Dentists who buy our hand instruments keep asking for rubber dam forceps: the tool that spreads the springy steel clamp holding a dam on a tooth, carries it into the mouth, and later takes it off. Squeezing the handles should spread the clamp. The hand must then be able to relax while the clamp stays spread, and the tips should close by themselves when the tool is empty.

The clamps are standard, with two holes of 1.8 to 2.2 mm, and push back with up to 60 N on each tip. We need at least 25 mm of spread. The tool should hold a clamp at any spacing from 10 to 16 mm without the hand; wider ones can be held by squeezing. Spreading a 60 N clamp should take no more than 80 N of hand force, and an empty squeeze less than 10 N. Someone will also squeeze it empty as hard as they can, say 300 N, and that mustn't damage it. It has to reach a back molar 55 mm behind the lips with the working parts outside the mouth. Keep it under 200 mm long for the instrument tray, under 90 mm across the handles at rest for small hands, and under 100 g. It gets washed and steamed at 134 °C between patients.

Plan on 6,000 a year. We're a dental instrument shop and make each pattern in a few lots on shared machines, so no machine can be given over to this one. Fitters are short too: no more than one fit to be set by hand on each instrument.

**Design reasoning**

Unless stated otherwise, sizes are for the half-open position, with 17.6 mm between the two clamp seats.

**1. Three loads size the tool**

- A locked clamp pushes each tip inward with 60 N while the hand is off. This loads the beaks, the hinge and the lock.
- An empty 300 N squeeze loads the handles.
- An empty normal squeeze only has to overcome the return spring.

Steam and washing call for stainless steel throughout, with no plastic.

**2. Squeezing must spread, so the arms do not cross**

Scissor arms cross, and squeezing them closes the tips; the dentist would have to push the handles apart. Here each beak stays on the side of its own handle, so squeezing the bows parts the beaks with one pivot.

**3. Reach and hand force place the pivot**

The clamp seats are 71.5 mm ahead of the pivot, and the 10 mm hinge ear takes up 5 mm of that. About 65 mm of beak is left for the 55 mm reach. The middle of the grip is also 71.5 mm from the pivot, so a 60 N clamp takes 60 N of hand plus about 3 N for the spring. A grip only 50 mm back would shorten the tool, but needs 60 × 71.5 / 50 = 86 N, over the limit.

**4. A sliding loop holds any spacing**

A ratchet between the bow ends holds only in steps. A 1.5 mm tooth there lets the clamp close by up to 1.5 × 71.5 / 98 = 1.1 mm, and the teeth collect soil. I choose a flat loop round both shanks.

- **Wedge.** The shanks' outer faces diverge by 6° a side at the loop. When the hand relaxes, they press on the ends of the loop's window. With a friction coefficient of 0.15, anything under 8.5° stays put. The steepest case is 10 mm spacing, at about 7.7°. Oil would let that slip, so these faces must still change (see the end).
- **Release.** A slight squeeze unloads the loop, and it slides forward.
- **Window.** It is 22.9 mm long and 6.3 mm high, over shanks 6 mm thick. A shorter window would lock wider openings, but would sit nearer the pivot at 10 mm and raise the hinge load, which has little room (decision 5).
- **Stops.** The screw head stops the loop in front, and the flare of the bows stops it behind.

**5. One screw sets the hinge, and its tail locks it**

The ears are lapped: the lower is 2 mm thick and the upper 4 mm, each in a pocket of the other arm. A shouldered screw would need the ear thickness held to about 0.01 mm after polishing. Instead, a plain M3 screw is drawn down until the shake has gone, and its tail is peened into a countersink. That is the one hand-set fit.

The worst hinge load is a 60 N clamp locked at 10 mm, with the loop bearing about 18 mm behind the pivot. Taking the arms as rigid:

- The loop carries (60 × 72 + 7 × 16) / 18 = 246 N, and the screw 60 + 246 − 7 = about 300 N.
- Shear in the 2.97 mm shank is 300 / 6.9 = 43 MPa.
- Bending at the thread root, with no help from the head, is 300 × 1.6 / 1.33 = 360 MPa.

Bright drawn 304 yields at about 400 MPa. It is also ductile: the tail's rim stretches by 3.4 / 2.97, or 14%, which would risk splitting hardened 420. Against the 420 arm, the screw grows only about 0.002 mm more in steam, out of 0.03 mm of clearance.

**6. The beaks are slender, so they need hard steel**

The beaks curve up through 40°, so the pegs can point toward the tooth while the handles run out of the mouth. They are oval, with a relief on the outer side. About 16 mm from the clamp seat the section is 1.7 mm thick and 4.2 mm high, with a modulus of 1.4 mm³. Stress there is 60 × 16 / 1.4 = about 690 MPa. Stainless 420 at about 45 HRC yields near 1,200 MPa; 304 would bend.

Each peg is 1.5 mm across and 3 mm long, to enter a 1.8 mm hole. A notch 0.35 mm deep on its outer side catches the clamp's rim. The notch floor has a 0.8 mm radius, smaller than the smallest hole's 0.9 mm, so the rim drops fully in. The pad behind the peg keeps the clamp from riding up the beak.

**7. The bows put steel under the palm**

The C-shaped bows are about 5.7 by 9 mm in the middle, and thin to 4.1 by 5.3 mm at the front. Their ends meet before anything else is overloaded. In a 300 N squeeze the stop takes 300 × 71.5 / 98 = 219 N and the hinge 81 N. The thin front of the bow then sees 81 × 45 / 8.7 = about 420 MPa.

**8. The spring closes the tips**

A 301/302 stainless spring, 4.7 mm outside with 0.6 mm wire and 12 active coils, sits 16.5 mm behind the pivot. Its rate is 72,000 × 0.6⁴ / (8 × 4.1³ × 12) = 1.4 N/mm. From 21 mm free it is 17.6 mm long with the tips shut, which leaves about 5 N to hold it in its seats. At full squeeze it is 11.1 mm long, about 2 mm short of solid, and pushes with 14 N, or 14 × 16.5 / 71.5 = 3.2 N at the grip.

**Making 6,000 a year**

- **Arms:** drop forged in 420. Milling from solid would take a block of about 0.7 kg for an arm under 40 g, and a casting pore in the thin beak would be a crack starter. Dies and shaped jaws can be set up for each lot on shared machines. Both beaks curve the same way, so the arms are a left and a right forging. The parting follows the beak's curve, and the oval sections give their own draft. Shank flats, pegs, reliefs, pockets and spring seats are milled afterwards. Tapping comes before hardening; bore, lap faces and notches are ground after it. The arms are then satin polished and passivated.
- **Screw:** turned and threaded in one chucking, then slotted.
- **Spring:** coiled with closed ends, stress relieved and passivated.
- **Loop:** pierced and blanked from 2 mm 420 strip, hardened and tumbled. Its narrowest web is 2.5 mm, more than the strip's thickness, so that it pierces cleanly.
- **Bought parts:** none.

**Assembly**

1. Nest the upper arm's ear on the lower arm's.
2. Pass the loop over the beaks and past the hinge, before the screw head blocks the way.
3. Drive the screw from below, draw it down until the shake has gone, and peen the tail.
4. Compress the spring and let it out into both seats.
5. Check that the tips meet, then try pick-up, lock and release with a clamp.

**Check against the brief**

| Target | Verdict |
|---|---|
| Length under 200 mm | Met: 172 mm |
| Under 90 mm across handles at rest | Met: 77 mm, tips shut |
| Under 100 g | Met: 80 g |
| 55 mm reach | Met: about 65 mm ahead of the ear |
| 25 mm spread | Met unloaded: 30.6 mm over the notches. Not shown with a 60 N clamp: flex should leave about 26 mm, but that is an estimate. Work out the bending of beaks and bows, thicken them if it leaves under 25 mm, then test it |
| Holes of 1.8 to 2.2 mm | Met: 1.5 mm pegs |
| Hand force up to 80 N | Met: about 63 N |
| Empty squeeze under 10 N | Met: 3.2 N |
| Tips close by themselves | Met by calculation, with the loop forward: the spring still pushes with about 5 N when they touch |
| 60 N clamp | Beaks met by calculation: 690 of 1,200 MPa. Screw not shown: 360 of 400 MPa, before the thread's notch, fatigue and any tilt from clamp seats 7.7 mm above the middle of the hinge. Work these out, thicken the screw if they take it over, then test it |
| 300 N empty squeeze | Met by calculation: 420 of 1,200 MPa in the bows |
| Lock from 10 to 16 mm | Not met with oil on the shanks; to be tested with curved shank faces |
| Washing and 134 °C steam | Materials suit it; cleaning of the hinge to be tested |
| 6,000 a year, shared machines | Dies and jaws change with the lot, but whether 12,000 arms fit on shared machines isn't shown: their machine hours must be worked out |
| One hand-set fit | Met: the screw |

One weak spot I don't accept: at 10 mm the lock needs a friction coefficient of 0.135 and oiled steel gives about 0.1, so oil on the shanks could make it slip and let the clamp go in the mouth. Before release the shanks' outer faces must be reshaped to a hollow curve that meets the loop at well under 5.7°, where oiled steel starts to slip, at every spacing and still lets it run forward to the screw head, and the lock tried with oil on it at 10 and 16 mm. The model does not have this hollow curve yet. A straight face that shallow at 10 mm would run out of shank before it held a 60 N clamp at 16 mm.

Weak spot I accept:

- The lock reaches 22 mm unloaded. Flex in the arms should bring that down to about 18 mm with a 60 N clamp, an estimate to be tested. Stiff clamps that need more will close a little when the hand relaxes.

Weak spots still open:

- The beaks take a set at about 100 N. A 300 N squeeze against a jammed clamp would bend them. The buyer must say whether they have to survive that; if so, they must be thicker.
- A 60 N clamp picked up on the peg's head instead of in the notch brings the neck's root to an estimated 1,000 MPa. That needs a proper sum, and a thicker neck if it comes out near yield.
- Only preload holds the spring in its seats. If washing or a knock can free it, they must be deeper.
- The peened hinge cannot be opened for cleaning. The buyer has yet to say whether that is allowed; if not, or if soil stays in it, the screw must be made removable.

design.py (build123d, millimetres) builds the pieces and their assembly, and ends with product, the parts list, where each made piece names the folder of its shop programs. Its other words: bodies: what moves as one, the first standing still; joins: how the copies of a body hold; joints: a tree, each at 0 in the pose drawn; after: joints that move first; holds_by: the pair that keeps a setting, or hand, or load; stops: copies that meet at the end of a range; springs: their two ends; order: each copy with the way it comes from, and how far; show: about six seconds of the product at work; stands: false if it is held, hung or bolted down; set: formed after fitting; slack: loose by nature, but captive; yearly: how many are made in a year; spec: the ratings, loads, sizes and flows of such a product; turn: leaves its place by turning.

FILE: design.py
"""Rubber dam clamp forceps, Washington pattern: two forged arms, a pivot screw, a coil spring and a sliding lock loop."""
from functools import cache
from math import cos, radians, sin, tan

from build123d import *


# Shank. The pivot is the origin, z = 0 is the middle of the thickness, and the arm lies toward +y with its bow toward +x.
THICK = 6
OUTER_R, CORNER_R = 1, 2  # of the outer edges, and of the outline's corners
EDGE_R = 0.4  # of the other edges, which tumbling and polishing round
FRONT_X, FRONT_Y = -32, 9.3  # the flats have run out into the beak
KNEE_X, KNEE_Y, KNEE_R = 5.5, 9, 400
LOCK_SLOPE = 6  # of the rear shank: under the friction angle at a coefficient of 0.15, so the loop stays where it is wedged, but not surely with oil on it
JAW_Y, JAW_SLOPE = 3, 3  # inner face ahead of the hinge
GAP_Y, GAP_SLOPE = 4.2, 5  # and behind it
CROOK_X, HEEL_X = 43, 43.2  # outer and inner corner between shank and bow
REAR_X, REAR_Y = 46, 15.5  # the flats have run out into the bow

# Hinge
EAR_R, POCKET_R, HORN_Y = 5, 5.2, 2.3
LAP_Z = -1  # the upper ear's lap face: that ear is the thicker, to take one diameter of thread
LAP_PLAY = 0.005  # the oil film between the ears, and again under the head, once the screw is drawn down
THREAD_D, THREAD_PITCH = 3, 0.5  # ISO metric M3
BORE_PLAY = 0.03  # in the lower ear; the screw's plain shank and its thread have one major diameter, class 6g
THREAD_Z = -0.3  # the upper ear is counterbored to here, so that the screw's run-out never seats
SINK_D = 3.4  # a countersink in each ear's outer face: one takes the peened tail, the other leads the screw in

# Beak: straight, then curved up out of the plane of the bows
CURVE_X, CURVE_R, CURVE_ANGLE = -51, 31, 40
BEAK = [  # x, y, width, height, fullness
    (-21, 6.7, 6.6, 7.8, 0.85),
    (-24, 6.8, 5.5, 6.4, 0.7),
    (-27, 6.9, 4.8, 5.8, 0.62),
    (-31, 7.1, 4.5, 5.4, 0.6),
    (-37, 7.35, 4, 5.1, 0.6),
    (-44, 7.6, 3.5, 4.7, 0.6)]
CURVE = [  # angle, y, width, height, fullness
    (0, 7.85, 2.9, 4.4, 0.62),
    (10, 8.1, 2.4, 4.2, 0.65),
    (20, 8.3, 2.2, 3.8, 0.65),
    (30, 8.5, 2, 3.1, 0.62),
    (CURVE_ANGLE, 8.5, 2, 2.3, 0.57)]
STEP, PAD = (-51, 8.5), (-67.2, 8.8)  # ends of the relief on the outer side
PEG_Y, PEG_D, PEG_L, PEG_END = 8.4, 1.5, 3, 0.6  # for clamp holes of 1.8 to 2.2
NOTCH_W, NOTCH_DEPTH = 1.4, 0.35
NOTCH_R, NOTCH_CORNER = 0.8, 0.3  # its floor is rounder than the smallest hole, so the rim drops right in

# Bow: domed outside, flatter inside
BOW_X, BOW_Y, CREST = 71.5, -3, -0.2
NECK_ANGLE = 136
NECK = [  # x, y, width, height, fullness, crest
    (41, 9.9, 8.4, 7.8, 0.9, 0),
    (42.4, 10.7, 6, 6, 0.68, -0.1),
    (43.9, 11.9, 4.6, 5.3, 0.57, CREST)]
BOW = [  # angle about BOW_X, BOW_Y; radius, width, height
    (148, 31, 4.1, 5.3),
    (140, 30.7, 4.3, 5.8),
    (128, 30.6, 4.9, 6.9),
    (110, 30.9, 5.4, 8.2),
    (90, 31.3, 5.7, 9),
    (68, 31.3, 5.5, 9.2),
    (50, 30.8, 4.8, 8.8),
    (37, 30.1, 3.9, 7.7),
    (31, 29.7, 3.1, 6.5),
    (26, 29.3, 2.2, 5),
    (25.2, 29.2, 1.8, 4.3),  # the blunt end
    (24.8, 29.2, 1, 3.1)]

# Pivot screw
HEAD_D, HEAD_H, HEAD_R = 6.5, 1.8, 1  # the loop's front stop
SLOT_W, SLOT_DEPTH = 1, 0.9
TAIL_H, TAIL_R = 0.4, 0.3
TAIL_STOCK = 0.8  # height of the threaded tail before it is peened: metal for the head and the countersink

# Spring
SPRING_X, SPRING_D, WIRE, COILS = 16.5, 4.7, 0.6, 12
SPRING_FREE = 21
SEAT_D, SEAT_Y = 4.9, 7.1  # a flat-bottomed seat in each shank

# Lock loop
LOOP_X, LOOP_T, LOOP_L, LOOP_R = 28, 2, 30.5, 4.5
LOOP_WEB, LOOP_PLAY = 2.5, 0.3

# Use
SHUT, SPREAD = 12, -10.5  # degrees from the locked pose: the tips meet, the bows meet
FORWARD, BACK = -23.75, 16.3  # the loop meets the screw head, the bows
HELD_SLIDE, HELD_ANGLE = 12.7, -3.6  # the widest lock: 22 over the notches, and 18 when CLAMP_LOAD bends the arms
CLAMP_LOAD, FULL_GRIP = 60, 300  # newtons on each peg, and of a hand on the bows


def outer_y(x):
    return KNEE_Y + (x - KNEE_X) * tan(radians(LOCK_SLOPE))


def inner_y(x):
    return GAP_Y + x * tan(radians(GAP_SLOPE)) if x > 0 else JAW_Y - x * tan(radians(JAW_SLOPE))


def upright(x, y, angle):
    """The upright plane through x, y whose width lies at that angle."""
    return Plane(Location((x, y, 0), (0, 0, angle)) * Plane.XZ.location)


def on_curve(angle, y):
    """The plane across the curved end of the beak."""
    a = radians(angle)
    return Plane((CURVE_X - CURVE_R * sin(a), y, CURVE_R * (1 - cos(a))), (0, -1, 0), (-cos(a), 0, sin(a)))


def on_bow(angle, radius):
    return BOW_X + radius * cos(radians(angle)), BOW_Y + radius * sin(radians(angle))


BEAK_ROOT, BOW_ROOT = upright(*BEAK[0][:2], -90), upright(*NECK[0][:2], NECK_ANGLE)
PEG_ROOT = on_curve(CURVE_ANGLE, PEG_Y)
NOTCH_AXIS = PEG_ROOT.shift_origin(PEG_ROOT.from_local_coords((NOTCH_R + NOTCH_DEPTH - PEG_D / 2, 0)))
WINDOW_L, WINDOW_H = 2 * outer_y(LOOP_X + LOOP_T / 2), THICK + LOOP_PLAY
LOOP_H = WINDOW_H + 2 * LOOP_WEB
HEAD_Z, MID_Z = -THICK / 2 - LAP_PLAY, LOOP_H / 2


def oval(plane, width, height, fullness=0.55, crest=0):
    """A section. Fullness 0.55 is an ellipse, more is squarer; crest moves its highest point across."""
    top = crest * width
    with BuildSketch(plane) as section:
        with BuildLine():
            for u in (width / 2, -width / 2):
                for v in (height / 2, -height / 2):
                    Bezier((u, 0), (u, fullness * v), (top + fullness * (u - top), v), (top, v))
        make_face()
    return section.sketch.face()


def rounded(corners):
    """A polygon from {corner: radius}."""
    with BuildSketch() as outline:
        Polygon(*corners, align=None)
        for corner, radius in corners.items():
            if radius:
                fillet(outline.vertices().sort_by_distance((*corner, 0))[0], radius)
    return outline.sketch


def shank_outline():
    """The side faces and the ear, drawn on past both run-outs."""
    front, rear, top = FRONT_X - 1, REAR_X + 2, REAR_Y + 1
    with BuildSketch() as outline:
        add(rounded({
            (front, FRONT_Y): 0, (front, inner_y(front)): 0,
            (-EAR_R, inner_y(-EAR_R)): CORNER_R, (-EAR_R, 0): 0, (EAR_R, 0): 0, (EAR_R, inner_y(EAR_R)): CORNER_R,
            (HEEL_X, inner_y(HEEL_X)): CORNER_R, (rear, inner_y(HEEL_X) + rear - HEEL_X): 0, (rear, top): 0,
            (CROOK_X, top): 0, (CROOK_X, outer_y(CROOK_X)): CORNER_R, (KNEE_X, KNEE_Y): KNEE_R}))
        Circle(EAR_R)
    return outline.sketch


def shank_sides():
    """The inner and the outer run of that outline."""
    edges = shank_outline().edges()
    closing = [edges.sort_by(Axis.X)[0], edges.sort_by(Axis.X)[-1], edges.sort_by(Axis.Y)[-1]]
    return Wire.combine([edge for edge in edges if edge not in closing]).sort_by(Axis.Y)


def notch_section():
    """Radius and height about the notch's axis."""
    return rounded({(NOTCH_R, 0): NOTCH_CORNER, (PEG_D, 0): 0, (PEG_D, NOTCH_W): 0, (NOTCH_R, NOTCH_W): NOTCH_CORNER})


def relief_outline():
    return rounded({PAD: CORNER_R, STEP: CORNER_R, (STEP[0], REAR_Y): 0, (PAD[0], REAR_Y): 0})


def lap_outline():
    # Room for the other arm's ear, with blunt horns; the ears are lapped
    with BuildSketch() as outline:
        Circle(POCKET_R)
        with Locations((0, HORN_Y)):
            Rectangle(4 * EAR_R, 2 * EAR_R, align=(Align.CENTER, Align.MAX))
    return outline.sketch


def beak_and_bow():
    """As forged. Both swell toward the shank, so that its flats run out into them."""
    beak = [oval(upright(x, y, -90), *sizes) for x, y, *sizes in BEAK]
    curve = [oval(on_curve(angle, y), *sizes) for angle, y, *sizes in CURVE]
    neck = [oval(upright(x, y, NECK_ANGLE), *sizes) for x, y, *sizes in NECK]
    bow = [oval(upright(*on_bow(a, r), a), w, h, crest=CREST) for a, r, w, h in BOW]
    with BuildPart() as ends:
        loft(beak + curve)
        loft(neck + bow[:1])
        loft(bow[:-2])
        loft(bow[-3:])
    return ends.part


def peg():
    """The clamp's rim drops into the notch on its outer side, between the head and the end of the pad."""
    with BuildPart() as part:
        with BuildSketch(PEG_ROOT):
            Circle(PEG_D / 2)
        extrude(amount=PEG_L)
        fillet(part.edges().sort_by(Axis.Z)[-1], PEG_END)
        revolve(NOTCH_AXIS * (Plane.XZ * notch_section()), Axis(NOTCH_AXIS.location), mode=Mode.SUBTRACT)
    return part.part


@cache
def arm_body():
    """What both arms have in common."""
    with BuildPart() as shank:
        extrude(shank_outline(), THICK / 2, both=True)
        for side, radius in zip(shank_sides(), (EDGE_R, OUTER_R)):
            fillet([edge for edge in shank.edges().filter_by(Plane.XY) if side.distance_to(edge @ 0.5) < THICK / 2 + 0.001], radius)
    with BuildPart() as outside_flats:
        with Locations((FRONT_X, 0)):
            Box(REAR_X - FRONT_X, 2 * REAR_Y, 2 * THICK, align=(Align.MIN, Align.CENTER, Align.CENTER))
        add(shank.part, mode=Mode.SUBTRACT)
    run_out = beak_and_bow() - outside_flats.part
    with BuildPart() as arm:
        add(shank.part)
        split(bisect_by=BEAK_ROOT, keep=Keep.BOTTOM)
        split(bisect_by=BOW_ROOT, keep=Keep.BOTTOM)
        add(run_out)
        extrude(relief_outline(), 2 * THICK, both=True, mode=Mode.SUBTRACT)
        add(peg())
        # Spring seat
        with BuildSketch(upright(SPRING_X, SEAT_Y, 0)):
            Circle(SEAT_D / 2)
        extrude(amount=SEAT_Y, mode=Mode.SUBTRACT)
    return arm.part


def make_lower_arm():
    """Its ear lies underneath and turns on the screw's plain shank."""
    with BuildPart() as arm:
        add(arm_body())
        extrude(Pos(Z=LAP_Z - LAP_PLAY) * lap_outline(), THICK, mode=Mode.SUBTRACT)
        with Locations(-Plane.XY.offset(-THICK / 2)):
            CounterSinkHole(THREAD_D / 2, SINK_D / 2, counter_sink_angle=90)
    return arm.part


def make_upper_arm():
    """The mirror outline. Its ear lies on top and is tapped."""
    with BuildPart() as arm:
        add(arm_body())
        extrude(Pos(Z=LAP_Z) * lap_outline(), -THICK, mode=Mode.SUBTRACT)
        with Locations(Plane.XY.offset(THICK / 2)):
            CounterSinkHole(THREAD_D / 2, SINK_D / 2, counter_sink_angle=90)
        mirror(about=Plane.XZ, mode=Mode.REPLACE)
    return arm.part


def make_pivot_screw(peened=True):
    """It has no shoulder to seat on: it is drawn down until the ears turn without shake, and then its tail is peened to lock it."""
    crown, top = HEAD_Z - HEAD_H, THICK / 2 + (TAIL_H if peened else TAIL_STOCK)
    head, shank, sink = HEAD_D / 2, (THREAD_D - BORE_PLAY) / 2, SINK_D / 2
    tail = {(shank, THICK / 2 - sink + shank): 0, (sink, THICK / 2): 0, (sink, top): TAIL_R} if peened else {(shank, top): TAIL_R}
    with BuildPart() as screw:
        with BuildSketch(Plane.XZ):
            add(rounded({(0, crown): 0, (head, crown): HEAD_R, (head, HEAD_Z): 0, (shank, HEAD_Z): 0, **tail, (0, top): 0}))
        revolve()
        with Locations((0, 0, crown)):
            Box(HEAD_D, SLOT_W, 2 * SLOT_DEPTH, mode=Mode.SUBTRACT)
    return screw.part


def make_spring():
    with BuildPart() as spring:
        with BuildSketch():
            Circle(SPRING_D / 2)
            Circle(SPRING_D / 2 - WIRE, mode=Mode.SUBTRACT)
        extrude(amount=2 * SEAT_Y)
    return spring.part


def make_lock_loop():
    """It hangs loose on the shanks until the spring presses their outer faces against the flat ends of its window."""
    with BuildPart() as loop:
        with BuildSketch():
            RectangleRounded(LOOP_H, LOOP_L, LOOP_R)
            RectangleRounded(WINDOW_H, WINDOW_L, OUTER_R, mode=Mode.SUBTRACT)
        extrude(amount=LOOP_T)
        fillet(loop.edges().filter_by(Plane.XY), EDGE_R)
    return loop.part


if __name__ == "__main__":
    assembly = Compound(children=[
        Location((0, 0, MID_Z)) * make_upper_arm(),  # Upper arm-1
        Location((0, 0, MID_Z)) * make_lower_arm(),  # Lower arm-1
        Location((0, 0, MID_Z)) * make_pivot_screw(),  # Pivot screw-1
        Location((SPRING_X, SEAT_Y, MID_Z), (90, 0, 0)) * make_spring(),  # Spring-1
        Location((LOOP_X - LOOP_T / 2, 0, MID_Z), (0, 90, 0)) * make_lock_loop(),  # Lock loop-1
    ])

NOTCH = PEG_ROOT.from_local_coords((NOTCH_DEPTH - PEG_D / 2, 0, NOTCH_W / 2))
M3 = {"d": THREAD_D, "pitch": THREAD_PITCH, "from": [0, 0, THREAD_Z], "to": [0, 0, THICK / 2]}
SATIN = "satin stainless steel"
product = {
    "name": "Rubber dam clamp forceps",
    "yearly": 6000,
    "pieces": {
        "Upper arm": {"folder": "upper_arm", "material": "stainless steel 420", "finish": SATIN, "threads": [{"male": False, **M3}]},
        "Lower arm": {"folder": "lower_arm", "material": "stainless steel 420", "finish": SATIN},
        # The screw is cut from bright drawn 304 bar (1.4301, yield 400), so that its tail spreads without splitting
        "Pivot screw": {"folder": "pivot_screw", "material": "stainless steel 304", "finish": SATIN, "set": True, "threads": [{"male": True, **M3}]},
        "Spring": {"folder": "spring", "material": "stainless spring steel 301", "finish": "stainless steel"},
        "Lock loop": {"folder": "lock_loop", "material": "stainless steel 420", "finish": SATIN}},
    "bodies": {"upper": ["Upper arm-1", "Pivot screw-1"], "lower": ["Lower arm-1"], "loop": ["Lock loop-1"]},
    "joins": [["Pivot screw-1", "Upper arm-1", "stake"]],
    "joints": [
        {"name": "hinge", "type": "hinge", "on": "upper", "moves": "lower", "at": [0, 0, MID_Z], "axis": [0, 0, 1],
         "range": [SPREAD, SHUT], "after": {"lock.slide": FORWARD}, "holds_by": ["Lock loop-1", "Lower arm-1"]},
        # The loop has no track: it slides along both shanks, and swings with them about the pivot
        {"name": "lock", "type": "turn-slide", "on": "upper", "moves": "loop", "at": [0, 0, MID_Z], "axis": [1, 0, 0], "about": [0, 0, 1],
         "range": {"slide": [FORWARD, BACK], "turn": [SPREAD, 0]}, "after": {"hinge": SPREAD, "lock.turn": SPREAD / 2},
         "slack": True, "holds_by": ["Lock loop-1", "Lower arm-1"]}],
    "stops": [
        {"joint": "hinge", "at": SHUT, "between": ["Lower arm-1", "Upper arm-1"]},
        {"joint": "hinge", "at": SPREAD, "between": ["Lower arm-1", "Upper arm-1"]},
        {"joint": "lock.slide", "at": FORWARD, "between": ["Lock loop-1", "Pivot screw-1"]},
        {"joint": "lock.slide", "at": BACK, "between": ["Lock loop-1", "Upper arm-1"]}],
    "springs": [{"copy": "Spring-1", "from": ["upper", [SPRING_X, -SEAT_Y, MID_Z]], "to": ["lower", [SPRING_X, SEAT_Y, MID_Z]]}],
    "order": [
        {"put": ["Lower arm-1"]},
        {"put": ["Upper arm-1"], "from": [0, 0, 1], "travel": 20},
        # The loop goes over the curved beaks before the screw head can block it
        {"put": ["Lock loop-1"], "path": [[CURVE_X - LOOP_X, 0, 0], [-7, 0, 0.8], [-7, 0, 2.5], [-6, 0, 4], [-6, 0, 5]]},
        # The screw is drawn down until the hinge has no shake, and peened; the spring is squeezed short and let out into both seats
        {"put": ["Pivot screw-1"], "from": [0, 0, -1], "travel": 12},
        {"put": ["Spring-1"], "from": [0, 0, 1], "travel": 15}],
    "show": [
        {"move": {"hinge": -2, "lock.turn": -1}, "seconds": 0.4},
        {"move": {"lock.slide": FORWARD}, "seconds": 0.9},
        {"move": {"hinge": SHUT, "lock.turn": 0}, "seconds": 1},
        {"move": {"hinge": SPREAD, "lock.turn": SPREAD / 2}, "seconds": 1.3},
        {"move": {"lock.slide": HELD_SLIDE}, "seconds": 0.9},
        {"move": {"hinge": HELD_ANGLE, "lock.turn": HELD_ANGLE / 2}, "seconds": 0.7},
        {"move": {"hinge": -5, "lock.turn": -2.5, "lock.slide": 0}, "seconds": 0.7},
        {"move": {"hinge": 0, "lock.turn": 0}, "seconds": 0.5}],
    "stands": False,  # it is held in the hand
    "spec": {"size": [172.5, 62, None], "grams": 80, "loads": [
        {"on": "Lower arm-1", "newtons": FULL_GRIP, "way": [0, -1, 0], "at": [BOW_X, BOW_Y + max(row[1] for row in BOW), MID_Z]},
        {"on": "Lower arm-1", "newtons": CLAMP_LOAD, "way": [0, -1, 0], "at": [NOTCH.X, NOTCH.Y, MID_Z + NOTCH.Z]},
        {"on": "Upper arm-1", "newtons": CLAMP_LOAD, "way": [0, 1, 0], "at": [NOTCH.X, -NOTCH.Y, MID_Z + NOTCH.Z]}]},
}
